**Hand-over after the visit to the sprayer builder**

The customer builds airless paint sprayers and needs a hydraulic reciprocating motor. It runs on oil from their power pack, moves its rod up and down by itself, and drives the paint pump that hangs under it. They need 600 a year.

**Supply.** ISO VG 46 oil, 103 bar at most, up to 45 l/min. Their hoses end in male threads: 3/4 NPT supply, 1 NPT return.

**Work**
- At least 25 kN at the rod, up and down, at 103 bar.
- Up and down speeds within 10% of each other, so that the spray stays even.
- Stroke at least 105 mm; at least 50 double strokes a minute at 45 l/min.
- Clean reversal down to 3 l/min. It stalls under full pressure when the gun shuts and must restart from wherever it stopped.
- 2,000 hours at full rate between overhauls.

**Pump.** It hangs on three 5/8-11 rods on a 205 mm circle, screwed into the motor from below. Its coupling has a 1-1/4-12 female thread, is 60 mm across, and seats on a shoulder of our rod. That shoulder may travel from 75 mm below the mounting face to 75 mm above it.

**Mounting.** A cart plate, open in the middle, with four M10 bolts on a 188.4 mm square.

**Room and mass.** 750 mm above the plate, 320 mm wide, 400 mm front to back, connections included. 45 kg at most. A hoist lifts motor and pump together, 90 kg.

**Surroundings.** Outdoors and in paint shops, with flammable vapour about: nothing electrical, and a place for a 2.5 mm² earth wire. No oil may drip into the paint or onto the floor.

## Design

**What 25 kN and an even spray ask of the cylinder**

I allow a tenth of the thrust for friction. At 103 bar, 25 kN then needs 25,000 / (10.3 × 0.9) = 2,700 mm² of working area each way.

The obvious choice is a double-acting cylinder with a four-way valve. To keep the two speeds within 10%, its rod may fill only a tenth of the bore: about 62 mm bore and a 19 mm rod. That cylinder is slim, but the rod has no room inside for a reversing mechanism, and oil must be switched to both ends.

I choose a differential cylinder. The ring-shaped room under the piston always has supply pressure, and only the room above is switched, by a three-way valve. If the full area is twice the ring, both directions match. A 63.5 mm rod in an 88.9 mm bore gives 3,167 mm² down and 3,040 mm² up, 4% apart. That is 32.6 kN down and 31.3 kN up before friction.

The price is flow. The upper room exchanges about twice the pump's flow, 92 l/min at most. Its 12 mm drilling carries that at 13.5 m/s, a velocity head of about 0.8 bar.

**Reversing without stopping half-way**

Vapour rules out switches and solenoids. A trip rod that pushes the spool directly would stop the motor: the spool's 7 mm middle land exactly covers the 7 mm cylinder gallery at mid-travel, the oil is shut off, and the piston stands still.

So the trip rod winds springs while a detent holds the spool, and the springs then throw it across. Travel is 7 mm, which leaves 3.5 mm open at each end.

- Two trip springs, one each side of the spool's web, give 21 N per mm together. After 7 mm of lag they press with 148 N.
- Two spring-loaded 6.35 mm balls sit in notches with 48 degree flanks. They hold 2 × 58 × tan 48° = 129 N without friction, and perhaps 190 N with it.
- If the detent still holds after 7 mm, the spring guide lands in the spool and the piston breaks the detent itself. The piston has 5.5 mm of room for this, and the spool's centre is only 3.5 mm away.

At the centre (7 − 3.5) × 21 = 74 N of spring force is left, plus a little from the piston's last push. I estimate the flow force there at 50 N, and 75 N or more for moments.

**Where the valve sits**

Beside the cylinder, the valve would save height, but its linkage would have to leave the pressure room through another sliding seal. I put it on the cylinder's axis, in the upper housing. The trip rod hangs from it into the hollow piston rod, where a 35 mm cavity lets the stop washer run. Everything that reverses the motor works in oil.

**Holding 103 bar together**

A steel tube stands between two 111 mm square housings, clamped by four 5/8 inch tie rods. Oil parts the housings over the 101.6 mm seal circle: 8,107 mm² × 10.3 = 84 kN. Tightened to 100 N m, each rod pulls about 31.5 kN, 126 kN together, so the joints stay shut. The tube is S355, 108 mm outside. Its hoop stress is 54 MPa at the plain bore and stays below 200 MPa even at the thin tips beside the O-rings, against a yield of 355 MPa.

The tie rods screw through the base, which also takes the three pump rods, so the thrust closes its loop there. The base is aluminium, roughly 6 kg. In iron it would be about 10 kg heavier and take the motor over 45 kg.

**Keeping oil away from the paint**

Two U-cups seal the rod, with a guide ring between them. The upper one holds full pressure. What passes it collects in a groove and returns through a drain tube, so the lower one holds only return pressure. A cover on the rod throws off any remaining film into a pan with a hose barb.

**How the pieces are made at 600 a year**

- **Base:** sand-cast A356, then milled and drilled. It needs draft, even walls and stock on its seats.
- **Housings:** ductile iron bar, milled and bored. The valve galleries are only 6.3 mm deep, so that a boring bar can reach them; drillings are straight, and plugged where no fitting closes them.
- **Cylinder:** turned and bored tube, with lead-ins for the O-rings and piston rings.
- **Piston with rod:** C45, turned, ground and hard chromed. Our lathe takes 300 mm, so the rod end is a separate piece, screwed in at 400 N m.
- **Spool:** 16MnCr5, case hardened and ground to 0.02 mm clearance in its bore.
- **Trip springs:** shot-peened DH wire. Each works over 14 mm, or 148 N: 8 × 148 × 13.7 / (π × 2.3³) × 1.24 = 526 MPa. Unpeened wire would not last.
- **Drip parts:** a spun cover and a welded pan, both zinc plated.

Seals, piston rings, guide ring, bush, balls, fittings, fasteners, lifting ring and earth lug are bought.

**Building it from the base up**

1. Fit the seals to the lower housing and set it on the base. Add the cylinder, lower elbows and tubes.
2. On the bench, stack guides, springs and spool on the trip rod, and screw the rod end into the piston.
3. Screw the flanged guide into the upper housing from below and add the fittings. Slide the valve in from above and close it with plug, cap and lifting ring. From below, add the retainer, stop washer and nut, and screw the retainer into the piston.
4. Lower this head by its ring, the piston into the cylinder. Start the tube nuts by hand, fit and tighten the tie rods and their jam nuts, then tighten the tube nuts.
5. Fit the detents, drip cover, pan and earth lug.

**Check against the brief**

- **Thrust:** met near stall, 28.2 kN up and 29.4 kN down with the friction allowance. At full flow each bar of back pressure takes 0.6 kN off the upstroke, so 5 bar uses up its margin. The losses must be worked out, the 12 mm drillings widened if need be, and the thrust measured.
- **Equal speeds:** met, 4% apart.
- **Stroke:** met, 120 mm between trips.
- **Rate:** met by calculation. One double stroke takes 6,207 mm² × 120 mm = 745 cm³, so 60 a minute, and about 57 if the piston runs on to an estimated 126 mm.
- **Coupling travel:** met. Even at the hard stops the shoulder stays between 68 mm below and 63 mm above the mounting face.
- **Pump, plate and hose connections:** met: 5/8-11 on 205 mm, 1-1/4-12 on the rod, a 72 mm hole for the 60 mm coupling, 11.1 mm holes on 188.4 mm, female 3/4 and 1 NPT.
- **Room:** met, 668 mm high, 287 mm wide, and 353 mm deep from inlet adapter to earth lug.
- **Mass:** met, about 40 kg.
- **Hoist:** met; 90 kg puts about 10 MPa on the 1/2 inch eye stud and, with the oil's 7.3 kN on the stop plug, 80 MPa on the cap screws.
- **Nothing electrical, earth wire:** met. The lug has a 3 mm slot, and its seat must be kept free of paint.
- **No dripping oil:** to be tested. The barb sits 12 mm above the pan's floor, so about 70 cm³ always stays in the pan.
- **Reversal from 3 to 45 l/min, and restart:** open. At the centre, flow force can match the 74 N of spring force. The throw must be worked out, and trip springs and detents strengthened if momentum doesn't carry the spool over; then to be tested under load. A pump linkage that springs back several millimetres at changeover could leave the spool at its centre, so the customer must state its play.
- **2,000 hours:** to be tested. That is 7.2 million cycles; the trip springs have a thin fatigue margin, and the detent balls will bed into the spool's crest. Before release, the 526 MPa needs checking against the peened wire's fatigue chart, and the balls' contact stress a sum; heavier springs or a rounder crest may follow.

Two trade-offs remain. With friction, the detent lets go slightly later than one full spool travel, which I accept because it leaves spring force at the centre. The outside edges of the housings, and of the base's flange and top pad, have no chamfers and must be deburred before painting.

design.py (build123d, millimetres) builds the pieces and their assembly, and ends with product, the parts list, where each made piece names the folder of its shop programs. Its other words: bodies: what moves as one, the first standing still; joins: how the copies of a body hold; joints: a tree, each at 0 in the pose drawn; holds_by: the pair that keeps a setting, or hand, or load; stops: copies that meet at the end of a range; followers: pushed along until they touch; springs: their two ends; order: each copy with the way it comes from, and how far; show: about six seconds of the product at work; stands: false if it is held, hung or bolted down; mounted: what a wall, door or bench holds; along: threaded on before the wire is fixed; pushed: stays until it is moved on; part_of: the larger machine; yearly: how many are made in a year; spec: the ratings, loads, sizes and flows of such a product. Part 1 of 2:

FILE: design.py
"""Reciprocating hydraulic motor for sprayer pumps: 103 bar, 120 mm stroke, 31 kN up and 33 kN down before friction."""
from collections import namedtuple
from math import cos, pi, radians, sqrt, tan

from build123d import *

INCH = 25.4
CUT = Mode.SUBTRACT
EDGE = 1  # the usual chamfer

# Threads: major diameter, pitch, tap drill
Thread = namedtuple("Thread", "d pitch drill")
UNC_10 = Thread(4.826, INCH / 24, 3.8)
UNC_1_4 = Thread(6.35, INCH / 20, 5.1)
UNC_5_16 = Thread(7.938, INCH / 18, 6.6)
UNC_1_2 = Thread(12.7, INCH / 13, 10.8)
UNC_5_8 = Thread(15.875, INCH / 11, 13.5)
UNF_7_16 = Thread(11.113, INCH / 20, 9.9)
UNF_9_16 = Thread(14.288, INCH / 18, 12.9)
UNF_5_8 = Thread(15.875, INCH / 18, 14.5)
UNF_7_8 = Thread(22.225, INCH / 14, 20.5)
UN_1_1_16 = Thread(26.988, INCH / 12, 25)
UNF_1_1_4 = Thread(31.75, INCH / 12, 29.766)
UN_1_5_16 = Thread(33.338, INCH / 12, 31.5)
UN_1_3_4 = Thread(44.45, INCH / 12, 42.3)
NPT_1_16 = Thread(7.9, INCH / 27, 6.2)  # pipe threads are tapered and take sealant; all four are drawn straight
NPT_1_8 = Thread(10.2, INCH / 27, 8.5)
NPT_3_4 = Thread(26.6, INCH / 14, 23.5)
NPT_1 = Thread(33.2, INCH / 11.5, 29.5)
M6 = Thread(6, 1, 5)

# SAE J1926 ports: thread and its depth; mouth, depth and angle of the tapered O-ring seat; the stud's neck, its length and the stud's; O-ring
Port = namedtuple("Port", "thread depth seat seat_depth taper neck neck_length stud ring cord")
SAE_4 = Port(UNF_7_16, 11.5, 12.45, 2.4, 12, 9.25, 2.6, 9.1, 8.92, 1.83)
SAE_6 = Port(UNF_9_16, 12.7, 15.7, 2.5, 12, 12.24, 2.8, 10, 11.89, 1.98)
SAE_10 = Port(UNF_7_8, 16.7, 23.95, 2.7, 15, 19.63, 3.6, 12.7, 19.18, 2.46)
SAE_16 = Port(UN_1_5_16, 19, 35.55, 3.5, 15, 30.38, 4.2, 15.1, 29.74, 2.95)

# SAE J514 flares: tube, wall, bend radius, flare length, the nut's thread, flats and reach each side of the flare's root, the sleeve's reach
Flare = namedtuple("Flare", "tube wall bend lip thread flats grip back sleeve")
JIC_6 = Flare(9.525, 0.9, 30, 2, UNF_9_16, 17.5, 12, 6, 9)
JIC_12 = Flare(19.05, 1.6, 28.6, 3.3, UN_1_1_16, 31.75, 14, 11.5, 15)
FLARE_SLOPE = 2 * tan(radians(37))

# ISO 3601 O-rings: cord, groove, and the bore of each ring
CORD, GLAND_DEPTH, GLAND_W = 2.65, 2.1, 3.6
CYLINDER_RING, SPIGOT_RING, ROD_RING, PLUG_RING = 95, 95, 46.2, 25.8

# Base
FLANGE_D, FLANGE_H, MOUNT_PITCH, MOUNT_D = 287.2, 12, 188.4, 11.1
SKIRT_R, SKIRT_H, SKIRT_DRAFT = 127, 110, 1.8  # 1 degree of draft
CONE_R, CONE_Z, NECK_R, NECK_Z = 109.5, 112, 91.5, 181
SKIRT, CONE = (SKIRT_R + SKIRT_DRAFT, FLANGE_H, SKIRT_R, SKIRT_H), (CONE_R, CONE_Z, NECK_R, NECK_Z)
DECK_R, DECK_Z, PAD, BASE_H = 88, 186, 125, 193
FLUTE_R, FLUTE_DEPTH = 12, 8.5
BACKING_R = 18.5  # ribs behind the flutes
WALL, CEILING_Z, BASE_BORE, NUT_SEAT_D, NUT_SEAT_Z = 12, 168, 99, 33, 170
PUMP_CIRCLE, PUMP_DEPTH, BOSS_R, BOSS_TURN = 205, 28, 12.5, 60  # bosses for the pump's rods
PAN_CIRCLE, PAN_Z, PAN_TAP_DEPTH, RIB_R, TAB_SEAT_D = 162, 12, 13, 6.5, 18  # ribs that carry the pan
LUG_X, LUG_Y, LUG_Z, LUG_SEAT_D, LUG_TAP_DEPTH = 58, 109, 50, 17, 16

# Housings, cylinder and tie rods
BLOCK, LOWER_H, GAP, UPPER_H = 111, 89, 154, 128.5
CYLINDER_D, CYLINDER_TAPER = 108, 6
BORE, SOCKET_D, SOCKET_H, SPIGOT_PLAY = 88.9, 101.6, 7, 0.1
CYLINDER_L, MOUTH_D, MOUTH_L = GAP + 2 * SOCKET_H, 91, 2.5
REBATE_D, REBATE_H, SOCKET_MOUTH, SOCKET_LEAD = SOCKET_D - 2 * GLAND_DEPTH, 3.3, 103.2, 2.1  # the O-ring's seat, and a lead-in wider than the ring
LEAD_L, LEAD_ANGLE, LEAD_R = 1.1, 20, 0.3  # leads the O-ring onto its seat at each end of the cylinder, over rounded edges (ISO 3601-2)
LEAD_D = REBATE_D - 2 * LEAD_L * tan(radians(LEAD_ANGLE))
TIE_PITCH, TIE_D, TIE_HOLE = 88.9, UNF_5_8.d, 17  # plain 5/8 bar with die-cut threads, as the lathe takes 300
TIE_Z, TIE_THREADS = 156, (44, 24)
TIE_FLATS, TIE_FLAT_Z, TIE_FLAT_H = 12.7, 159, 18
UPPER_Z = BASE_H + LOWER_H + GAP
TOP_Z = UPPER_Z + UPPER_H
FLOOR_Z, ROOF_Z = BASE_H + LOWER_H - SOCKET_H, UPPER_Z + SOCKET_H

# Sides of the blocks, and places on them: (across, up from the block's underside)
FRONT, RIGHT, LEFT = 0, 90, -90
INLET_AT, OUTLET_AT, FEED_AT = (22, 40), (-14.5, 68.5), (-11, 68.5)
UPPER_DRAIN_AT, LOWER_DRAIN_AT, DETENT_AT = (28, 66), (23, 58), (0, 92)
DETENT_WELL_D, DETENT_WELL = 36, 9

# Inside the lower housing, from its underside
SPIGOT_H, SPIGOT_GLAND_Z, THROAT_D = 13, -8, 64
CUP_D, CUP_H, CUP_GROOVE_H, CUP_ZS = 76.2, 9.5, 10, (-8, 43)
BEARING_D, BEARING_ID, BEARING_H, BEARING_ZS, BEARING_GAP = 66.75, 63.6, 19, (8, 27.2), 2
LEAK_D, LEAK_ZS, LEAK_X, CHAMBER_D, CHAMBER_Z = 86, (32, 37), -37, 75, 57
LEAK_TAP_DEPTH, LEAK_WAY_DEPTH, LEAK_PORT_DRILL, FEED_PORT_DRILL = 12, 49, 17, 25
LEAK_WELL_D, LEAK_WELL = 9, 2.5  # keeps the plug under the cylinder's seat, however far its taper goes in

# Inside the upper housing, from its underside
VALVE_D, GALLERY_D = 25.4, 38  # the galleries are a quarter of the bore deep
SUPPLY_ZS, WORK_ZS, RETURN_ZS = (32, 46), (51, 58), (63, 76)
SUPPLY_WAY, RETURN_WAY, WORK_WAY, DRAIN_WAY = (14, 66), (16, 43.5), (12, 41), (6, 36)  # drill and depth
WORK_AT, RISER_X = (0, sum(WORK_ZS) / 2), -36
RECESS_D, DETENT_BORE = 57, 6.5

# Flanged guide, from the underside of its flange
GUIDE_D, GUIDE_H, GUIDE_CIRCLE, GUIDE_RING_H, GUIDE_WELL_Z = 54, 5, 39, 9, 3
GUIDE_NOSE_D, GUIDE_NOSE_H, BUSH_D, VENT_W, GUIDE_HOLE, GUIDE_SINK, GUIDE_TAP_DEPTH = 21, 13, 15.875, 6.35, 6.6, 13.5, 9
SLIP_D, BUSH_PRESS, BUSH_BORE = VALVE_D - 0.1, 0.05, 12.76  # pressing closes the bush by 0.04, which leaves the trip rod 0.07

# Springs: wire, outside diameter, active coils, free and fitted length
Spring = namedtuple("Spring", "wire d coils free fitted")
TRIP_SPRING = Spring(2.3, 16, 10.5, 49, 41.5)  # shot-peened; the pair gives 21 N for each mm that the trip rod leads the spool
DETENT_SPRING = Spring(1.2, 6.2, 17, 34, 28)  # 58 N; the two detents hold the spool with 130 N, and 190 N at a friction of 0.1
BUFFER_SPRING = Spring(4, 25.4, 7, 50, 48)  # drawn pressed in, level with the piston's shoulder

# The trip: the rod winds a spring to 150 N over TRIP_LAG, then its guide lands in the spool and the piston itself breaks the detent.
THROW, TRIP_LAG, OVERRUN = 7, 7, 5.5  # the piston has room to push the spool on by OVERRUN, which is past its centre
HEADROOM, TRIP_FALL = TRIP_LAG + OVERRUN - THROW, TRIP_LAG + OVERRUN

# Spool, from its lower end; it is drawn in its upper place
SPOOL_D, SPOOL_L, WAIST_D, WAIST_R, POCKET_D, WEB_H = VALVE_D - 0.02, 83, 21, 1, 17, 3
SPOOL_Z = SOCKET_H + GUIDE_H + GUIDE_RING_H + THROW
LAND_ZS = [z + THROW / 2 - SPOOL_Z for z in WORK_ZS]
WAISTS = ((12, LAND_ZS[0]), (LAND_ZS[1], 51))
NOTCH_R, NOTCH_DEPTH, CREST_R = 3.5, 1.7, 1.2  # the notches meet in a round crest, with flanks of 48 degrees
NOTCH_X, NOTCH_ZS = SPOOL_D / 2 - NOTCH_DEPTH + NOTCH_R, (DETENT_AT[1] - SPOOL_Z, DETENT_AT[1] - SPOOL_Z + THROW)
CREST = (NOTCH_X - sqrt((NOTCH_R + CREST_R) ** 2 - (THROW / 2) ** 2), sum(NOTCH_ZS) / 2)
BALANCE_ZS, BALANCE_W, BALANCE_D = (3.5, 7.5, LAND_ZS[0] + 1.4, LAND_ZS[1] - 2.1, 54, 57), 0.7, 24.4  # two on each land
WEB_HOLE = 11  # passes the oil from end to end as the spool snaps over
POCKET_H = (SPOOL_L - WEB_H) / 2
WELL_D, LANDING = 21, POCKET_H - TRIP_SPRING.fitted + TRIP_LAG  # room for a spring guide, and how deep in the spool it lands

# Detent
BALL_D, PLUNGER_D, PLUNGER_L, PLUNGER_SEAT, PLUNGER_HOLE = 6.35, 6, 7, 5, 2  # oil passes round the ball's guide
DETENT_FLATS = 15.875
BALL_X = SPOOL_D / 2 - NOTCH_DEPTH + BALL_D / 2
PLUNGER_X = BALL_X + BALL_D / sqrt(2) - PLUNGER_SEAT / 2
DETENT_SEAT_X = PLUNGER_X + PLUNGER_L + DETENT_SPRING.fitted
DETENT_POCKET_Z = DETENT_SEAT_X - (BLOCK / 2 - DETENT_WELL)

# Piston, from its lower end; it is drawn just after its upper reversal
ROD_D, PISTON_L, HEAD_D, HEAD_H = 63.5, 274, BORE - 0.2, 37
RING_H, RING_WALL, RING_GROOVE_D, RING_PLAY, RING_GAP, RING_ZS = 3.15, 3.5, 81, 0.05, 0.3, (251, 261)
RETAINER_H, RETAINER_HOLE, PIN_CIRCLE, PIN_D, PIN_DEPTH, RELIEF_D, RELIEF_W = 16, 23, 32, 4.8, 6, 45, 4
CAVITY_D, BUFFER_BORE, ROD_TAP_DEPTH = 35, 26, 41
ROD_TIP_D, ROD_TIP_L, ROD_FLATS, ROD_LEAD = 60.5, 12, 50.8, 4  # a nose with spanner flats, which stays below the seals
PISTON_Z = ROOF_Z - HEADROOM - PISTON_L
DROP = ROOF_Z - HEADROOM - HEAD_H - FLOOR_Z  # down to the lower housing
REVERSALS = (OVERRUN - DROP, HEADROOM - OVERRUN)
STROKE = REVERSALS[1] - REVERSALS[0]
END_D, END_L, END_STUD, END_FLATS, END_FLAT_H = 50.8, 106, 37, 44.5, 16  # the rod's end is screwed in, as the lathe takes 300

# Trip rod, from the top of the stop washer
TRIP_D, STEM_D, TRIP_FLATS, TRIP_FLAT_Z, TRIP_FLAT_H, TRIP_EDGE = 12.65, 7.9, 11.1, 20, 12.7, 0.5
STOP_D, STOP_H, STOP_HOLE, TRIP_TAIL, TRIP_TIP, TRIP_SPARE = 30, 5, 8.2, 16, 13, 0.3
STOP_VENTS, STOP_VENT_D, STOP_VENT_CIRCLE = 4, 3, 18  # keep the stop washer from sealing on the retainer or the piston's shoulder
SLEEVE_FLATS, SLEEVE_CORNERS, SLEEVE_H = 14.287, 19.5, 2.5  # the spring guide's square flange
SLEEVE_D, SLEEVE_L, SLEEVE_HOLE, SLEEVE_EDGE = 10.5, 9, 8.1, 0.4
STEM_L = WEB_H + 2 * (TRIP_SPRING.fitted + SLEEVE_H)
STEM_Z = UPPER_Z + SPOOL_Z + (SPOOL_L - STEM_L) / 2
TRIP_Z = FLOOR_Z + HEAD_H - RETAINER_H + TRIP_FALL
TRIP_L = STEM_Z - TRIP_Z
CAVITY_Z = TRIP_Z - STOP_H - PISTON_Z  # the shoulder that lifts the stop washer
BUFFER_Z = CAVITY_Z - BUFFER_SPRING.fitted

# End cap and stop plug
CAP_D, CAP_RIM, CAP_TOP_D, CAP_H = 83.5, 19.5, 38, 32
CAP_CIRCLE, CAP_TURN, CAP_WELL_D, EYE_SEAT_D, EYE_SEAT = 54, 15, 12.5, 17.5, 0.6
CAP_SEAT_Z, CAP_HOLE, CAP_TAP_DEPTH, CAP_RECESS_D = 12, 8.5, 16, 37
PLUG_D, PLUG_H, PLUG_GLAND_Z, PLUG_POCKET, PLUG_EDGE = 36, 11, -12, 24, 0.8
PLUG_VENT_W, PLUG_VENT_H, PRY_D, PRY_ZS = 3.175, 2, 31, (3, 6)
PLUG_L = UPPER_H - SPOOL_Z - SPOOL_L
PLUG_BORE, PLUG_BORE_H = 30, PLUG_L + 0.5
EYE_R, EYE_WIRE, EYE_SHANK, EYE_Z, EYE_STUD = 25.5, 11, 16, 41.5, 19

# Fittings: reach from the block to the leg, the leg's length to the flare's root, and its angle
TEE_REACH, TEE_LEG, TEE_TURN, TEE_BODY, TEE_RUN = 51, 48, 240, 65.5, 97
ELBOW_REACH, ELBOW_LEG, ELBOW_TURN, ELBOW_BODY = 38, 34, 140, 18  # turned up, so that 1.5 diameters of straight tube lie behind the flare
DRAIN_REACH, DRAIN_LEG, DRAIN_TURNS = 38, 29, (255, 116)
TUBE_LEADS, HEX_TURN = (33, 55), 15

# Drip cover and pan
COVER_T, COVER_HOLE, COVER_TOP_D, COVER_D, COVER_H, COVER_BEND = 1.21, 54, 80, 96, 18, 4
COVER_Z, COVER_GLAND_Z, COVER_SCREW_Z, COVER_TAP_DEPTH = -2.2, -8.6, -14.5, 9  # from the piston's end
COLLAR_D, COLLAR_BORE, COLLAR_H, COLLAR_HOLE = 57.15, END_D + 0.1, 17, 5.2  # the cover's neck is welded on
COLLAR_Z = COVER_Z - COLLAR_H
PAN_D, PAN_H, PAN_WALL, PAN_T, PAN_FLOOR_D, PAN_HOLE, TAB_W, TAB_HOLE = 127, 138, 1.6, 2.66, 136, 72, 15, 7
STANDPIPE_D, STANDPIPE_H, BARB_Z, BOSS_D, BOSS_L = 76.2, 20, 12, 16, 10

# Bought fasteners and fittings
Screw = namedtuple("Screw", "thread length across head socket", defaults=[0])
Nut = namedtuple("Nut", "thread across height collar", defaults=[0])
CAP_SCREW, PAN_SCREW, COVER_SCREW = Screw(UNC_5_16, INCH, 11.9, 7.9, 6.35), Screw(UNC_1_4, 12.7, 11.1, 4), Screw(UNC_10, 9.5, 7.9, 3)
JAM_NUT, STOP_NUT, TOP_NUT = Nut(UNF_5_8, 23.8, 9.5), Nut(UNC_5_16, 12.7, 6.5, 2), Nut(UNC_1_4, 12.7, 7.4, 2.4)
CROWN_NUT, LUG_NUT = Nut(UNF_5_8, 23.8, 11, 6), Nut(UNF_9_16, 25.4, 9)
LOCK_WASHER, LUG_WASHER, CLAMP_WASHER = (25.4, 16.3, 4, 3), (16, 6.6, 1.5), (21, 14.6, 3.5)  # outside, hole, thickness, gap
TIE_L = TOP_Z + LOCK_WASHER[2] + CROWN_NUT.height + CROWN_NUT.collar - TIE_Z  # the crown nut is run home on the rod, as its head
LUG_STUD, LUG_SHOULDER, LUG_L = 10.5, 20.5, 46
INLET_L, INLET_DEPTH, OUTLET_L, OUTLET_DEPTH = 43.5, 17.5, 31, 21
STUD_BORE, FLARE_BORE, SMALL_STUD_BORE, SMALL_FLARE_BORE, PIPE_GRIP, BUSH_L = 12.3, 15.5, 4.4, 7.5, 7, 15.875
COVER_SCREW_AT = Pos(0, -END_D / 2, COVER_SCREW_Z) * Rot(90, 0, 0)


def up(z, turn=0):
    return Pos(0, 0, z) * Rot(0, 0, turn)


def down(z):
    return Pos(0, 0, z) * Rot(180, 0, 0)


def side(angle, at, z=0):
    """A place on a side of a block that stands at height z; its z axis points out."""
    return Rot(0, 0, angle) * Pos(at[0], -BLOCK / 2, z + at[1]) * Rot(90, 0, 0)


def leg(reach, length):
    """The root of the flare on a fitting's leg."""
    return Pos(length, 0, reach) * Rot(0, 90, 0)


def ahead(place, length):
    return (place * Pos(0, 0, length)).position


def circle_of(d, turn, z=0):
    """Three places, evenly spaced on a circle."""
    return [up(z, turn + 120 * n) * Pos(d / 2, 0) for n in range(3)]


TIES = GridLocations(TIE_PITCH, TIE_PITCH, 2, 2).locations
MOUNTS = GridLocations(MOUNT_PITCH, MOUNT_PITCH, 2, 2).locations
VENTS = PolarLocations(STOP_VENT_CIRCLE / 2, STOP_VENTS).locations
TEE = side(FRONT, INLET_AT, UPPER_Z) * Rot(0, 0, TEE_TURN)
OUTLET = side(FRONT, OUTLET_AT, UPPER_Z) * Rot(0, 0, HEX_TURN)
ELBOW = side(FRONT, FEED_AT, BASE_H) * Rot(0, 0, ELBOW_TURN)
DRAINS = [side(LEFT, UPPER_DRAIN_AT, UPPER_Z) * Rot(0, 0, DRAIN_TURNS[0]), side(LEFT, LOWER_DRAIN_AT, BASE_H) * Rot(0, 0, DRAIN_TURNS[1])]
PRESSURE_ENDS = [TEE * leg(TEE_REACH, TEE_LEG), ELBOW * leg(ELBOW_REACH, ELBOW_LEG)]
DRAIN_ENDS = [place * leg(DRAIN_REACH, DRAIN_LEG) for place in DRAINS]
PRESSURE_PATH = [PRESSURE_ENDS[0].position, *map(ahead, PRESSURE_ENDS, TUBE_LEADS), PRESSURE_ENDS[1].position]
DRAIN_PATH = [DRAIN_ENDS[0].position, Axis(DRAIN_ENDS[0]).intersect(Axis(DRAIN_ENDS[1])), DRAIN_ENDS[1].position]
LUG = Pos(LUG_X, LUG_Y, LUG_Z) * Rot(-90, 0, 0)
VALVE_Z = UPPER_Z + SPOOL_Z
DETENTS = [side(angle, DETENT_AT, UPPER_Z) * up(-BLOCK / 2) for angle in (RIGHT, LEFT)]
PLUG = side(LEFT, WORK_AT, UPPER_Z)
BOSS = Pos(PAN_D / 2 - 3, 0, PAN_Z + BARB_Z) * Rot(0, 90, 0)


# Features that many pieces share

def turned(*points, mode=Mode.ADD):
    """Revolves a half section, given as (diameter, z), about the z axis."""
    with BuildPart() as body:
        with BuildSketch(Plane.XZ):
            Polygon(*[(d / 2, z) for d, z in dict.fromkeys(points)], align=None)
        revolve(axis=Axis.Z)
    add(body.part, mode=mode)


def rod(d, z0, z1, low=0, high=0):
    """A round length, with chamfers at its low and high end."""
    turned((0, z0), (d - 2 * low, z0), (d, z0 + low), (d, z1 - high), (d - 2 * high, z1), (0, z1))


def bore(d, z0, z1):
    turned((0, z0), (d, z0), (d, z1), (0, z1), mode=CUT)


def groove(d0, d1, z0, z1):
    turned((d0, z0), (d1, z0), (d1, z1), (d0, z1), mode=CUT)


def corners(across):
    return across / cos(radians(30))


def bevel(across):
    """How far the bevel reaches down a hexagon's corners."""
    return 0.3 * (corners(across) - across)


def hexagon(across, z0, z1, turn=0, bevels=(1, 1)):
    (low, high), inner, outer = [bevel(across) * b for b in bevels], across - 0.2, corners(across) + 0.2
    with BuildPart() as body:
        with BuildSketch(Plane.XY.offset(z0)):
            RegularPolygon(across / 2, 6, major_radius=False, rotation=turn)
        extrude(amount=z1 - z0)
        turned((0, z0), (inner, z0), (outer, z0 + low), (outer, z1 - high), (inner, z1), (0, z1), mode=Mode.INTERSECT)
    add(body.part)


def hex_socket(across, z0, z1):
    with BuildSketch(Plane.XY.offset(z0)) as socket:
        RegularPolygon(across / 2, 6, major_radius=False)
    extrude(socket.sketch, amount=z1 - z0, mode=CUT)


def point(d):
    """The length of a drill's point: 140 degrees, or flat on the large ones."""
    return d / 2 * tan(radians(20)) * (d <= 25)


def drilled(d, depth):
    turned((0, 0), (d, 0), (d, -depth), (0, -depth - point(d)), mode=CUT)


def drill_depth(thread, depth):
    return round(depth + 2 * thread.pitch, 1)


def tapped(thread, depth):
    drilled(thread.drill, drill_depth(thread, depth))
    bore(thread.d, -depth, 0)


def seat_foot(size):
    """The diameter at which a port's taper meets its 45 degree floor."""
    return size.seat - 2 * size.seat_depth * tan(radians(size.taper))


def port(size):
    foot = seat_foot(size)
    tapped(size.thread, size.depth)
    turned((0, 0), (size.seat, 0), (foot, -size.seat_depth), (0, -size.seat_depth - foot / 2), mode=CUT)


def relief(thread):
    """Diameter and width of the groove that ends an outside thread."""
    return round(thread.d - 1.4 * thread.pitch, 1), round(2 * thread.pitch, 1)


def lead_in(thread):
    return round(0.7 * thread.pitch, 1)


def threaded_end(thread, shoulder, tip):
    """An outside thread from a shoulder to its tip, with relief and chamfer."""
    (d, width), way, edge = relief(thread), 1 if tip > shoulder else -1, lead_in(thread)
    turned((0, shoulder), (d, shoulder), (d, shoulder + way * width), (thread.d, shoulder + way * width),
           (thread.d, tip - way * edge), (thread.d - 2 * edge, tip), (0, tip))


def stud(size):
    """The end of a fitting that screws into a port."""
    rod(size.neck, -size.neck_length, 0)
    rod(size.thread.d, -size.stud, -size.neck_length, low=lead_in(size.thread))


def nose(size, length):
    """The threaded cone of a flare fitting; z = 0 is the flare's root."""
    inside, heel = size.tube - 2 * size.wall, size.tube + size.lip * FLARE_SLOPE
    heel_z = (inside - heel) / FLARE_SLOPE
    turned((0, -length), (size.thread.d, -length), (size.thread.d, heel_z - 1), (heel, heel_z), (inside + 0.5 * FLARE_SLOPE, -0.5), (0, -0.5))

def flats(across, z0, height):
    """Two spanner flats that face along y."""
    with Locations(*[(0, way * (across / 2 + 10), z0 + height / 2) for way in (-1, 1)]):
        Box(3 * across, 20, height, mode=CUT)


def ring(outside, inside, height, gap=0):
    """A sleeve or washer on z = 0, with a gap toward +x if it is split."""
    with BuildPart() as body:
        with BuildSketch():
            Circle(outside / 2)
            Circle(inside / 2, mode=CUT)
            if gap:
                Rectangle(outside, gap, align=(Align.MIN, Align.CENTER), mode=CUT)
        extrude(amount=height)
    return body.part


# Made pieces

def flute(r0, z0, r1, z1, radius, below=0, above=0):
    """A bar with draft that follows the base's wall from (r0, z0) to (r1, z1), on the axis of a flute."""
    start, end = [Vector(r + FLUTE_R - FLUTE_DEPTH, 0, z) for r, z in ((r0, z0), (r1, z1))]
    slope = (end - start) / (z1 - z0)
    with BuildPart() as bar:
        for place, r in ((start - slope * below, radius - 0.4), (end + slope * above, radius + 0.4)):
            with BuildSketch(Plane(place, z_dir=(0, 0, 1))):
                Circle(r)
        loft()
    return bar.part


def make_base_hollow():
    with BuildPart() as hollow:
        with BuildSketch() as mouth:
            with Locations(Rot(0, 0, BOSS_TURN)):
                Circle(SKIRT[0] - WALL)
            with PolarLocations(SKIRT[0] + FLUTE_R - FLUTE_DEPTH, 4, 45):
                Circle(BACKING_R, mode=CUT)
            for d, r in ((PUMP_CIRCLE, BOSS_R), (PAN_CIRCLE, RIB_R)):
                with Locations(circle_of(d + 20, BOSS_TURN)):
                    SlotCenterToCenter(20, 2 * r, mode=CUT)
            fillet(mouth.vertices().filter_by(lambda v: Vector(v).length > SKIRT[0] - WALL - 0.1), 4)
        extrude(amount=CEILING_Z + 1, taper=1)
        with BuildSketch(Plane.XZ) as section:
            Polygon((0, 0), (SKIRT_R, 0), (SKIRT_R, SKIRT_H - WALL), (CONE_R + 3 - WALL, CONE_Z - WALL),
                    (NECK_R + 3 - WALL, CEILING_Z), (0, CEILING_Z), align=None)
            fillet(section.vertices().filter_by(lambda v: 1 < v.X < CONE_R), 6)
        revolve(axis=Axis.Z, mode=Mode.INTERSECT)
        with PolarLocations(0, 4, 45):
            add(flute(*CONE, BACKING_R, below=WALL + 4), mode=CUT)
    return hollow.part


def make_base_outside():
    with BuildPart() as base:
        with BuildSketch(Plane.XZ) as section:
            Polygon((0, FLANGE_H), SKIRT[:2], SKIRT[2:], CONE[:2], CONE[2:], (DECK_R, DECK_Z), (0, DECK_Z), align=None)
            fillet(section.vertices().filter_by(lambda v: v.X > 1 and v.Y > FLANGE_H + 1), 2)
        revolve(axis=Axis.Z)
        with BuildSketch(Plane.XY.offset(BASE_H)):
            Rectangle(PAD, PAD)
        extrude(amount=DECK_Z - BASE_H - 3, taper=-40)
        with PolarLocations(0, 4, 45):
            add(flute(*SKIRT, FLUTE_R, above=2), mode=CUT)
            add(flute(*CONE, FLUTE_R, above=BASE_H - NECK_Z), mode=CUT)
        turned((0, 0), (FLANGE_D, 0), (FLANGE_D - 0.6, FLANGE_H), (0, FLANGE_H))
    return base.part


def make_base():
    with BuildPart() as base:
        add(make_base_outside())
        add(make_base_hollow(), mode=CUT)
        turned((0, CEILING_Z), (BASE_BORE, CEILING_Z), (BASE_BORE, BASE_H - EDGE), (BASE_BORE + 2 * EDGE, BASE_H), (0, BASE_H), mode=CUT)
        with Locations(MOUNTS):
            bore(MOUNT_D, 0, FLANGE_H)
        with Locations(TIES):
            bore(UNF_5_8.d, CEILING_Z, BASE_H)
            bore(NUT_SEAT_D, 0, NUT_SEAT_Z)
        with Locations(circle_of(PUMP_CIRCLE, BOSS_TURN)), Locations(down(0)):
            tapped(UNC_5_8, PUMP_DEPTH)
        with Locations(circle_of(PAN_CIRCLE, BOSS_TURN)), Locations(down(PAN_Z)):
            bore(TAB_SEAT_D, 0, PAN_Z)
            tapped(UNC_1_4, PAN_TAP_DEPTH)
        with Locations(LUG):
            bore(LUG_SEAT_D, 0, 20)
            bore(UNC_1_4.d, -LUG_TAP_DEPTH, 0)
    return base.part


def block(height):
    Box(BLOCK, BLOCK, height, align=(Align.CENTER, Align.CENTER, Align.MIN))
    with Locations(TIES):
        bore(TIE_HOLE, 0, height)


def make_lower_housing():
    floor, spigot = LOWER_H - SOCKET_H, BASE_BORE - SPIGOT_PLAY
    with BuildPart() as housing:
        block(LOWER_H)
        rod(spigot, -SPIGOT_H, 0, low=EDGE)
        groove(BASE_BORE - 2 * GLAND_DEPTH, BASE_BORE, SPIGOT_GLAND_Z, SPIGOT_GLAND_Z + GLAND_W)
        turned((0, -SPIGOT_H), (THROAT_D, -SPIGOT_H), (THROAT_D, CHAMBER_Z), (CHAMBER_D, CHAMBER_Z), (CHAMBER_D, floor),
               (SOCKET_D, floor), (SOCKET_D, LOWER_H - SOCKET_LEAD), (SOCKET_MOUTH, LOWER_H), (0, LOWER_H), mode=CUT)
        for z in CUP_ZS:
            bore(CUP_D, z, z + CUP_GROOVE_H)
        bore(BEARING_D, *BEARING_ZS)
        bore(LEAK_D, *LEAK_ZS)
        with Locations(side(FRONT, FEED_AT)):
            port(SAE_10)
            drilled(UNF_7_8.drill, FEED_PORT_DRILL)
        with Locations(side(LEFT, LOWER_DRAIN_AT)):
            port(SAE_4)
            drilled(UNF_7_16.drill, LEAK_PORT_DRILL)
        with Locations((LEAK_X, -LOWER_DRAIN_AT[0], floor)):  # leads what passes the upper U-cup to the drain port
            bore(LEAK_WELL_D, -LEAK_WELL, 0)
            tapped(NPT_1_16, LEAK_TAP_DEPTH)
            drilled(NPT_1_16.drill, LEAK_WAY_DEPTH)
    return housing.part


def make_upper_housing():
    with BuildPart() as housing:
        block(UPPER_H)
        turned((0, 0), (SOCKET_MOUTH, 0), (SOCKET_D, SOCKET_LEAD), (SOCKET_D, SOCKET_H), (RECESS_D, SOCKET_H), (RECESS_D, SOCKET_H + GUIDE_H),
               (VALVE_D, SOCKET_H + GUIDE_H), (VALVE_D, UPPER_H - PLUG_BORE_H), (PLUG_BORE, UPPER_H - PLUG_BORE_H),
               (PLUG_BORE, UPPER_H - EDGE), (PLUG_BORE + 2 * EDGE, UPPER_H), (0, UPPER_H), mode=CUT)
        for zs in (SUPPLY_ZS, WORK_ZS, RETURN_ZS):
            bore(GALLERY_D, *zs)
        with Locations(side(FRONT, INLET_AT)):
            port(SAE_10)
            drilled(*SUPPLY_WAY)
        with Locations(side(FRONT, OUTLET_AT)):
            port(SAE_16)
            bore(RETURN_WAY[0], -RETURN_WAY[1], 0)
        with Locations(side(LEFT, WORK_AT)):
            port(SAE_6)
            bore(WORK_WAY[0], -WORK_WAY[1], 0)
        with Locations(Pos(RISER_X, 0, SOCKET_H) * Rot(180, 0, 0)):
            drilled(WORK_WAY[0], WORK_AT[1] - SOCKET_H)
        with Locations(side(LEFT, UPPER_DRAIN_AT)):
            port(SAE_4)
            drilled(*DRAIN_WAY)
        with Locations(side(RIGHT, DETENT_AT), side(LEFT, DETENT_AT)):
            bore(DETENT_WELL_D, -DETENT_WELL, 0)
            bore(DETENT_BORE, -BLOCK / 2, 0)
            with Locations((0, 0, -DETENT_WELL)):
                port(SAE_4)
        with Locations(circle_of(CAP_CIRCLE, CAP_TURN, UPPER_H)):
            tapped(UNC_5_16, CAP_TAP_DEPTH)
        with Locations(circle_of(GUIDE_CIRCLE, 0)), Locations(down(SOCKET_H + GUIDE_H)):
            tapped(M6, GUIDE_TAP_DEPTH)
    return housing.part


def make_cylinder():
    spigot = SOCKET_D - SPIGOT_PLAY
    outline = [(BORE, CYLINDER_L / 2), (BORE, MOUTH_L), (MOUTH_D, 0), (LEAD_D, 0), (REBATE_D, LEAD_L), (REBATE_D, REBATE_H), (spigot, REBATE_H),
               (spigot, SOCKET_H), (CYLINDER_D, SOCKET_H + CYLINDER_TAPER), (CYLINDER_D, CYLINDER_L / 2)]
    with BuildPart() as cylinder:
        with BuildSketch(Plane.XZ) as section:
            Polygon(*[(d / 2, z) for d, z in outline], align=None)
            fillet(section.vertices().filter_by(lambda v: 2 * v.X > MOUTH_D + EDGE and v.Y < REBATE_H / 2), LEAD_R)
        revolve(axis=Axis.Z)
        mirror(about=Plane.XY.offset(CYLINDER_L / 2))
    return cylinder.part


def make_tie_rod():
    with BuildPart() as tie:
        rod(TIE_D, 0, TIE_L, EDGE, EDGE)
        flats(TIE_FLATS, TIE_FLAT_Z, TIE_FLAT_H)
    return tie.part


def make_piston():
    seat = PISTON_L - RETAINER_H
    with BuildPart() as piston:
        turned((0, 0), (ROD_TIP_D, 0), (ROD_TIP_D, ROD_TIP_L), (ROD_D, ROD_TIP_L + ROD_LEAD), (ROD_D, PISTON_L - HEAD_H), (0, PISTON_L - HEAD_H))
        flats(ROD_FLATS, 0, ROD_TIP_L)
        rod(HEAD_D, PISTON_L - HEAD_H, PISTON_L, EDGE, EDGE)
        for z in RING_ZS:
            groove(RING_GROOVE_D, BORE, z, z + RING_H + RING_PLAY)
        bore(UN_1_3_4.d, seat, PISTON_L)
        bore(RELIEF_D, seat, seat + RELIEF_W)
        bore(CAVITY_D, CAVITY_Z, seat)
        bore(BUFFER_BORE, BUFFER_Z, CAVITY_Z)
        with Locations(down(0)):
            tapped(UNF_1_1_4, ROD_TAP_DEPTH)
    return piston.part


def make_piston_retainer():
    with BuildPart() as retainer:
        rod(UN_1_3_4.d, 0, RETAINER_H, lead_in(UN_1_3_4), lead_in(UN_1_3_4))
        bore(RETAINER_HOLE, 0, RETAINER_H)
        with PolarLocations(PIN_CIRCLE / 2, 2), Locations((0, 0, RETAINER_H)):  # for a pin spanner
            drilled(PIN_D, PIN_DEPTH)
    return retainer.part


def make_rod_end():
    with BuildPart() as end:
        rod(END_D, -END_L, 0, low=EDGE)
        threaded_end(UNF_1_1_4, 0, END_STUD)
        threaded_end(UNF_1_1_4, -END_L, -END_L - END_STUD)  # takes the pump's coupling
        flats(END_FLATS, -END_L, END_FLAT_H)
        groove(END_D - 2 * GLAND_DEPTH, END_D, COVER_GLAND_Z, COVER_GLAND_Z + GLAND_W)
        with Locations(COVER_SCREW_AT):
            tapped(UNC_10, COVER_TAP_DEPTH)
    return end.part


def make_trip_rod():
    with BuildPart() as trip:
        rod(TRIP_D, 0, TRIP_L, low=TRIP_EDGE)
        rod(STEM_D, TRIP_L, TRIP_L + STEM_L)
        threaded_end(UNC_1_4, TRIP_L + STEM_L, TRIP_L + STEM_L + TRIP_TIP)
        threaded_end(UNC_5_16, 0, -TRIP_TAIL)
        flats(TRIP_FLATS, TRIP_FLAT_Z, TRIP_FLAT_H)
    return trip.part


def make_stop_washer():
    with BuildPart() as washer:
        add(ring(STOP_D, STOP_HOLE, STOP_H))
        with Locations(VENTS):
            bore(STOP_VENT_D, 0, STOP_H)
    return washer.part


def make_spring_guide():
    with BuildPart() as guide:
        with BuildSketch():
            Rectangle(SLEEVE_FLATS, SLEEVE_FLATS)  # the corners land in the spool, and oil passes the flats
            Circle(SLEEVE_CORNERS / 2, mode=Mode.INTERSECT)
        extrude(amount=SLEEVE_H)
        rod(SLEEVE_D, SLEEVE_H, SLEEVE_L, high=SLEEVE_EDGE)
        turned((0, 0), (SLEEVE_HOLE, 0), (SLEEVE_HOLE, SLEEVE_L - SLEEVE_EDGE), (SLEEVE_HOLE + 2 * SLEEVE_EDGE, SLEEVE_L), (0, SLEEVE_L), mode=CUT)
    return guide.part


def make_spool():
    with BuildPart() as spool:
        with BuildSketch(Plane.XZ):
            Rectangle(SPOOL_D / 2, SPOOL_L, align=Align.MIN)
            with Locations(*[(NOTCH_X, z) for z in NOTCH_ZS]):
                Circle(NOTCH_R, mode=CUT)
            Polygon(CREST, *[(NOTCH_X, z) for z in NOTCH_ZS], align=None, mode=CUT)
            with Locations(CREST):
                Circle(CREST_R)
        revolve(axis=Axis.Z)
        for zs in WAISTS:
            groove(WAIST_D, VALVE_D, *zs)
        fillet(spool.edges().filter_by(GeomType.CIRCLE).filter_by(lambda e: abs(2 * e.radius - WAIST_D) < 0.01), WAIST_R)
        for z in BALANCE_ZS:
            groove(BALANCE_D, VALVE_D, z, z + BALANCE_W)
        bore(WEB_HOLE, 0, SPOOL_L)
        with Locations(up(0), down(SPOOL_L)):  # spring pockets, with landings for the guides
            bore(POCKET_D, 0, POCKET_H)
            bore(WELL_D, 0, LANDING)
    return spool.part


def make_flanged_guide():
    top = GUIDE_H + GUIDE_RING_H
    with BuildPart() as guide:
        rod(GUIDE_NOSE_D, -GUIDE_NOSE_H, 0, low=EDGE)
        rod(GUIDE_D, 0, GUIDE_H)
        rod(SLIP_D, GUIDE_H, top)
        bore(BUSH_D, -GUIDE_NOSE_H, top)
        bore(WELL_D, GUIDE_WELL_Z, top)
        with Locations((0, 0, GUIDE_WELL_Z)):  # vents both ends of the spool to the cylinder
            Box(GUIDE_D, VENT_W, top, align=(Align.MAX, Align.CENTER, Align.MIN), mode=CUT)
        with Locations(circle_of(GUIDE_CIRCLE, 0)), Locations(down(0)):  # 90 degree countersinks for ISO 10642 M6
            CounterSinkHole(GUIDE_HOLE / 2, GUIDE_SINK / 2, GUIDE_H, 90)
    return guide.part


def make_stop_plug():
    with BuildPart() as plug:
        rod(PLUG_D, 0, PLUG_H, high=PLUG_EDGE)
        rod(PLUG_BORE - SPIGOT_PLAY, -PLUG_L, 0, low=PLUG_EDGE)
        groove(PLUG_BORE - 2 * GLAND_DEPTH, PLUG_BORE, PLUG_GLAND_Z, PLUG_GLAND_Z + GLAND_W)
        groove(PRY_D, PLUG_D + 1, *PRY_ZS)  # for two screwdrivers, to lever it out
        with Locations(down(-PLUG_L)):
            bore(WELL_D, -PLUG_POCKET, 0)
            Box(PLUG_D, PLUG_VENT_W, 2 * PLUG_VENT_H, mode=CUT)  # keeps the spool from sealing on its stop
    return plug.part


def make_end_cap():
    with BuildPart() as cap:
        turned((0, 0), (CAP_D, 0), (CAP_D, CAP_RIM), (CAP_TOP_D, CAP_H), (0, CAP_H))
        bore(CAP_RECESS_D, 0, PLUG_H)
        bore(UNC_1_2.d, 0, CAP_H)
        bore(EYE_SEAT_D, CAP_H - EYE_SEAT, CAP_H)
        with Locations(circle_of(CAP_CIRCLE, CAP_TURN)):
            bore(CAP_HOLE, 0, CAP_H)
            bore(CAP_WELL_D, CAP_SEAT_Z, CAP_H)
    return cap.part


def make_ball_guide():
    with BuildPart() as guide:
        turned((PLUNGER_SEAT, 0), (PLUNGER_D, 0), (PLUNGER_D, PLUNGER_L), (PLUNGER_HOLE, PLUNGER_L), (PLUNGER_HOLE, (PLUNGER_SEAT - PLUNGER_HOLE) / 2))
    return guide.part


def make_detent_retainer():
    with BuildPart() as retainer:
        hexagon(DETENT_FLATS, 0, DETENT_WELL, bevels=(0, 1))
        stud(SAE_4)
        bore(DETENT_BORE, -SAE_4.stud, DETENT_POCKET_Z)
    return retainer.part


def coil(spring):
    return ring(spring.d, spring.d - 2 * spring.wire, spring.fitted)


def make_trip_spring():
    return coil(TRIP_SPRING)


def make_detent_spring():
    return coil(DETENT_SPRING)


def make_buffer_spring():
    return coil(BUFFER_SPRING)

def bent_tube(size, path):
    with BuildPart() as tube:
        with BuildLine() as line:
            FilletPolyline(*path, radius=size.bend)
        with BuildSketch(Plane(path[0], z_dir=path[1] - path[0])):
            Circle(size.tube / 2)
            Circle(size.tube / 2 - size.wall, mode=CUT)
        sweep(path=line.wire())
    return tube.part


def flared_tube(size, path, ends):
    inside, growth = size.tube - 2 * size.wall, size.lip * FLARE_SLOPE
    with BuildPart() as tube:
        add(bent_tube(size, [p - path[0] for p in path]))
        with Locations([Pos(-path[0]) * end for end in ends]):
            turned((inside, 0), (size.tube, 0), (size.tube + growth, -size.lip), (inside + growth, -size.lip))
    return tube.part


def make_pressure_tube():
    return flared_tube(JIC_12, PRESSURE_PATH, PRESSURE_ENDS)


def make_drain_tube():
    return flared_tube(JIC_6, DRAIN_PATH, DRAIN_ENDS)


def cover_inside():
    """The inside of the drip cover, from its hole to its rim, in x and z."""
    with BuildLine(Plane.XZ) as line:
        FilletPolyline((COVER_HOLE / 2, 0), (COVER_TOP_D / 2, 0), (COVER_D / 2, -COVER_H), radius=COVER_BEND)
    return line.wire()


def make_drip_cover():
    with BuildPart() as cover:
        skin = Shell.revolve(cover_inside(), 360, Axis.Z)
        add(Solid.thicken(skin, -COVER_T))
    return cover.part


def make_cover_collar():
    with BuildPart() as collar:
        turned((COLLAR_BORE, 0), (COLLAR_D, 0), (COLLAR_D, COLLAR_H), (COLLAR_BORE + 2 * EDGE, COLLAR_H), (COLLAR_BORE, COLLAR_H - 2 * EDGE))
        with Locations(up(-COLLAR_Z) * COVER_SCREW_AT):
            bore(COLLAR_HOLE, -EDGE, COLLAR_D)
    return collar.part


def make_pan_floor():
    with BuildPart() as floor:
        with BuildSketch():
            Circle(PAN_FLOOR_D / 2)
            with Locations(circle_of(PAN_CIRCLE / 2, BOSS_TURN)):
                SlotCenterToCenter(PAN_CIRCLE / 2, TAB_W)
            Circle(PAN_HOLE / 2, mode=CUT)
            with Locations(circle_of(PAN_CIRCLE, BOSS_TURN)):
                Circle(TAB_HOLE / 2, mode=CUT)
        extrude(amount=PAN_T)
    return floor.part


def make_pan_wall():
    with BuildPart() as wall:
        add(ring(PAN_D, PAN_D - 2 * PAN_WALL, PAN_H))
        with Locations(Pos(0, 0, BARB_Z) * Rot(0, 90, 0)):
            bore(BOSS_D, 0, PAN_D)
    return wall.part


def make_standpipe():
    return ring(STANDPIPE_D, STANDPIPE_D - 2 * PAN_WALL, STANDPIPE_H)


# Bought pieces

def make_rod_bearing():
    return ring(BEARING_D, BEARING_ID, BEARING_H, BEARING_GAP)


def adjustable_stud(turn):
    """Stud, back-up washer and lock nut of a 7/8-14 fitting that can be set to any angle."""
    stud(SAE_10)
    turned((0, 0), (32, 0), (32, 2), (30, 2), (30, 4), (0, 4))
    hexagon(25.4, 4, 12.5, turn)
    rod(UNF_7_8.d, 12, 22)


def make_inlet_tee():
    with BuildPart() as tee:
        adjustable_stud(HEX_TURN - TEE_TURN)
        hexagon(27, 20, TEE_BODY, HEX_TURN - TEE_TURN)
        with Locations(up(TEE_RUN)):
            nose(JIC_12, TEE_RUN - TEE_BODY)
        with Locations(leg(TEE_REACH, 0)):
            hexagon(23.5, 0, TEE_LEG / 2, bevels=(0, 1))
        with Locations(leg(TEE_REACH, TEE_LEG)):
            nose(JIC_12, TEE_LEG / 2)
            bore(FLARE_BORE, -TEE_LEG, 0)
        bore(STUD_BORE, -SAE_10.stud, TEE_REACH)
        bore(FLARE_BORE, TEE_REACH - 10, TEE_RUN)
    return tee.part


def make_feed_elbow():
    mitre = Plane((0, 0, ELBOW_REACH), z_dir=(-1, 0, -1))
    with BuildPart() as elbow:
        with BuildSketch(Plane.XY.offset(ELBOW_REACH - ELBOW_BODY)):
            RegularPolygon(13.5, 6, major_radius=False)
        extrude(amount=2 * ELBOW_BODY)
        split(bisect_by=mitre)
        mirror(about=mitre)
        split(bisect_by=Plane((-9.5, 0, ELBOW_REACH + 9.5), z_dir=(1, 0, -1)))
        adjustable_stud(HEX_TURN - ELBOW_TURN)
        with Locations(leg(ELBOW_REACH, ELBOW_LEG)):
            nose(JIC_12, ELBOW_LEG - ELBOW_BODY)
            bore(FLARE_BORE, -ELBOW_LEG - 6.5, 0)
        bore(STUD_BORE, -SAE_10.stud, ELBOW_REACH)
    return elbow.part


def make_drain_elbow():
    with BuildPart() as elbow:
        with Locations(up(DRAIN_REACH)):
            Sphere(10)
            Box(30, 15, 30, mode=Mode.INTERSECT)
        stud(SAE_4)
        rod(16.5, 0, 1.5)
        hexagon(14.3, 1.5, 8.5)
        rod(UNF_7_16.d, 8, DRAIN_REACH)
        with Locations(leg(DRAIN_REACH, DRAIN_LEG)):
            nose(JIC_6, DRAIN_LEG - 6)
            bore(SMALL_FLARE_BORE, -DRAIN_LEG - 2.5, 0)
        bore(SMALL_STUD_BORE, -SAE_4.stud, DRAIN_REACH)
    return elbow.part


def flare_socket(size, root_d):
    """The thread of a flare nut, and the cone behind it."""
    turned((0, -size.grip), (size.thread.d, -size.grip), (size.thread.d, -size.lip), (root_d + size.lip * FLARE_SLOPE, -size.lip),
           (root_d, 0), (0, 0), mode=CUT)


def make_tube_nut(size):
    with BuildPart() as nut:
        hexagon(size.flats, -size.grip, size.back)
        rod(size.tube + 2, size.back, size.sleeve)  # the sleeve's tail
        flare_socket(size, size.tube)
        bore(size.tube + 0.3, -size.lip, size.sleeve)
    return nut.part


def make_inlet_adapter():
    inside = JIC_12.tube - 2 * JIC_12.wall
    with BuildPart() as adapter:
        rod(31, -JIC_12.grip, -8)
        hexagon(JIC_12.flats, -9, 5)
        rod(21, 5, 20)
        hexagon(JIC_12.flats, 19.5, INLET_L)
        flare_socket(JIC_12, inside)
        bore(inside, 0, INLET_L)
        bore(NPT_3_4.d, INLET_L - INLET_DEPTH, INLET_L)
    return adapter.part


def make_outlet_adapter():
    with BuildPart() as adapter:
        hexagon(41.3, 0, OUTLET_L)
        stud(SAE_16)
        bore(21.5, -SAE_16.stud, OUTLET_L)
        bore(NPT_1.d, OUTLET_L - OUTLET_DEPTH, OUTLET_L)
    return adapter.part


def make_screw(size):
    with BuildPart() as screw:
        if size.socket:
            rod(size.across, 0, size.head, high=0.5)
            hex_socket(size.socket, size.head / 2, size.head)
        else:
            hexagon(size.across, 0, size.head, bevels=(0, 1))
        rod(size.thread.d, -size.length, 0, low=0.5)
    return screw.part


def make_nut(size):
    with BuildPart() as nut:
        hexagon(size.across, 0, size.height)
        if size.collar:
            rod(size.across - 0.6, size.height, size.height + size.collar, high=0.6)
        bore(size.thread.d, 0, size.height + size.collar)
    return nut.part


def make_crown_nut():
    with BuildPart() as nut:
        with Locations(up(CROWN_NUT.height)):
            Sphere(10.8)
        hexagon(CROWN_NUT.across, 0, CROWN_NUT.height)
        bore(CROWN_NUT.thread.d, 0, CROWN_NUT.height + CROWN_NUT.collar)
    return nut.part


def make_guide_screw():
    with BuildPart() as screw:
        turned((0, 0), (13.44, 0), (M6.d, -3.72), (M6.d, -12), (0, -12))
        hex_socket(4, -2.5, 0)
    return screw.part


def make_port_plug():
    with BuildPart() as plug:
        hexagon(17.5, 0, 7, bevels=(0, 1))
        stud(SAE_6)
    return plug.part


def make_drilling_plug():
    with BuildPart() as plug:
        rod(NPT_1_16.d, -PIPE_GRIP, 0, low=0.5)
        hex_socket(4, -3.5, 0)
    return plug.part


def make_lifting_ring():
    with BuildPart() as eye:
        with Locations(up(EYE_Z)):
            Torus(EYE_R, EYE_WIRE / 2, rotation=(90, 0, 0))
        rod(EYE_SHANK, 0, EYE_Z - EYE_R, high=3.5)
        rod(UNC_1_2.d, -EYE_STUD, 0, low=EDGE)
    return eye.part


def make_u_cup():
    """The lips stand a little into rod and groove."""
    with BuildPart() as cup:
        turned((ROD_D + 0.4, 0), (CUP_D - 0.4, 0), (CUP_D + 0.4, CUP_H - 1), (CUP_D - 0.6, CUP_H), (CUP_D - 3.6, CUP_H), (CUP_D - 5, CUP_H / 2),
               (ROD_D + 5, CUP_H / 2), (ROD_D + 3, CUP_H), (ROD_D, CUP_H), (ROD_D - 1.2, CUP_H - 1))
    return cup.part


def make_earth_lug():
    with BuildPart() as lug:
        rod(UNC_1_4.d, -LUG_STUD, 0, low=0.5)
        hexagon(14.3, 0, 13)
        rod(UNF_9_16.d, 12, LUG_L, high=EDGE)
        rod(20, 17, LUG_SHOULDER)
        with Locations(up(LUG_L)):  # takes the earth wire
            Box(3, 30, 33, align=(Align.CENTER, Align.CENTER, Align.MAX), mode=CUT)
    return lug.part


def make_hose_barb():
    with BuildPart() as barb:
        rod(NPT_1_8.d, -PIPE_GRIP, 0, low=0.5)
        hexagon(11.1, 0, 5)
        turned((0, 5), (6.4, 5), (6.4, 11), (7.6, 11), (6.4, 17), (7.6, 17), (6, 23), (0, 23))
        bore(4.5, -PIPE_GRIP, 23)
    return barb.part


def make_o_ring(inside, cord=CORD):
    with BuildPart() as o_ring:
        Torus((inside + cord) / 2, cord / 2)
    return o_ring.part


def make_port_o_ring(size):
    return make_o_ring(size.ring, size.cord)


def make_detent_ball():
    with BuildPart() as ball:
        Sphere(BALL_D / 2)
    return ball.part


if __name__ == "__main__":
    tie_rod, crown_nut, jam_nut, lock_washer = make_tie_rod(), make_crown_nut(), make_nut(JAM_NUT), ring(*LOCK_WASHER)
    spring_guide, trip_spring, u_cup, drain_elbow = make_spring_guide(), make_trip_spring(), make_u_cup(), make_drain_elbow()
    ball, ball_guide, detent_spring, detent_retainer = make_detent_ball(), make_ball_guide(), make_detent_spring(), make_detent_retainer()
    cap_screw, guide_screw, pan_screw = make_screw(CAP_SCREW), make_guide_screw(), make_screw(PAN_SCREW)
    pressure_nut, drain_nut, piston_ring = make_tube_nut(JIC_12), make_tube_nut(JIC_6), ring(BORE, BORE - 2 * RING_WALL, RING_H, RING_GAP)
    cylinder_seal, small_seal, feed_seal = make_o_ring(REBATE_D), make_port_o_ring(SAE_4), make_port_o_ring(SAE_10)
    detent_ports = [place * up(BLOCK / 2 - DETENT_WELL, 45) for place in DETENTS]
    lug, gland = LUG * up(LUG_WASHER[2]), REBATE_H / 2
    assembly = Compound(children=[
        Location() * make_base(),  # Base-1
        up(BASE_H) * make_lower_housing(),  # Lower housing-1
        up(BASE_H + SPIGOT_GLAND_Z + GLAND_W / 2) * make_o_ring(SPIGOT_RING),  # Spigot O-ring-1
        *[up(BASE_H + z) * u_cup for z in CUP_ZS],  # U-cup
        up(BASE_H + BEARING_ZS[0]) * make_rod_bearing(),  # Rod bearing-1
        Pos(LEAK_X, -LOWER_DRAIN_AT[0], FLOOR_Z - LEAK_WELL) * make_drilling_plug(),  # Drilling plug-1
        up(FLOOR_Z) * make_cylinder(),  # Cylinder-1
        *[up(z) * cylinder_seal for z in (FLOOR_Z + gland, ROOF_Z - gland)],  # Cylinder O-ring
        up(UPPER_Z) * make_upper_housing(),  # Upper housing-1
        *[place * up(TIE_Z) * tie_rod for place in TIES],  # Tie rod
        *[place * up(TOP_Z, 10) * lock_washer for place in TIES],  # Lock washer
        *[place * up(TOP_Z + LOCK_WASHER[2], 45) * crown_nut for place in TIES],  # Crown nut
        *[place * down(NUT_SEAT_Z) * jam_nut for place in TIES],  # Jam nut
        up(PISTON_Z) * make_piston(),  # Piston-1
        *[up(PISTON_Z + z, turn) * piston_ring for z, turn in zip(RING_ZS, (90, 270))],  # Piston ring
        up(PISTON_Z + PISTON_L - RETAINER_H) * make_piston_retainer(),  # Piston retainer-1
        up(PISTON_Z + BUFFER_Z) * make_buffer_spring(),  # Buffer spring-1
        up(PISTON_Z) * make_rod_end(),  # Rod end-1
        up(PISTON_Z + COVER_GLAND_Z + GLAND_W / 2) * make_o_ring(ROD_RING),  # Rod O-ring-1
        up(PISTON_Z + COVER_Z) * make_drip_cover(),  # Drip cover-1
        up(PISTON_Z + COLLAR_Z) * make_cover_collar(),  # Cover collar-1
        up(PISTON_Z) * COVER_SCREW_AT * up((COLLAR_D - END_D) / 2) * make_screw(COVER_SCREW),  # Cover screw-1
        up(TRIP_Z) * make_trip_rod(),  # Trip rod-1
        up(TRIP_Z - STOP_H) * make_stop_washer(),  # Stop washer-1
        down(TRIP_Z - STOP_H) * make_nut(STOP_NUT),  # Stop nut-1
        *[place * spring_guide for place in (up(STEM_Z), down(STEM_Z + STEM_L))],  # Spring guide
        *[up(z) * trip_spring for z in (STEM_Z + SLEEVE_H, VALVE_Z + POCKET_H + WEB_H)],  # Trip spring
        up(STEM_Z + STEM_L) * make_nut(TOP_NUT),  # Top nut-1
        up(VALVE_Z) * make_spool(),  # Spool-1
        up(ROOF_Z) * make_flanged_guide(),  # Flanged guide-1
        up(ROOF_Z - GUIDE_NOSE_H) * ring(BUSH_D + BUSH_PRESS, BUSH_BORE, BUSH_L),  # Guide bush-1
        *[place * down(0.03) * guide_screw for place in circle_of(GUIDE_CIRCLE, 0, ROOF_Z)],  # Guide screw
        up(TOP_Z) * make_stop_plug(),  # Stop plug-1
        up(TOP_Z + PLUG_GLAND_Z + GLAND_W / 2) * make_o_ring(PLUG_RING),  # Stop plug O-ring-1
        up(TOP_Z) * make_end_cap(),  # End cap-1
        *[place * cap_screw for place in circle_of(CAP_CIRCLE, CAP_TURN, TOP_Z + CAP_SEAT_Z)],  # Cap screw
        up(TOP_Z + CAP_H - EYE_SEAT) * make_lifting_ring(),  # Lifting ring-1
        *[place * up(BALL_X) * ball for place in DETENTS],  # Detent ball
        *[place * up(PLUNGER_X) * ball_guide for place in DETENTS],  # Ball guide
        *[place * up(PLUNGER_X + PLUNGER_L) * detent_spring for place in DETENTS],  # Detent spring
        *[place * detent_retainer for place in detent_ports],  # Detent retainer
        *[place * up(-SAE_4.seat_depth / 2) * small_seal for place in detent_ports + DRAINS],  # Small O-ring
        TEE * make_inlet_tee(),  # Inlet tee-1
        TEE * up(TEE_RUN, HEX_TURN - TEE_TURN) * make_inlet_adapter(),  # Inlet adapter-1
        ELBOW * make_feed_elbow(),  # Feed elbow-1
        *[place * up(-SAE_10.seat_depth / 2) * feed_seal for place in (TEE, ELBOW)],  # Feed O-ring
        OUTLET * make_outlet_adapter(),  # Outlet adapter-1
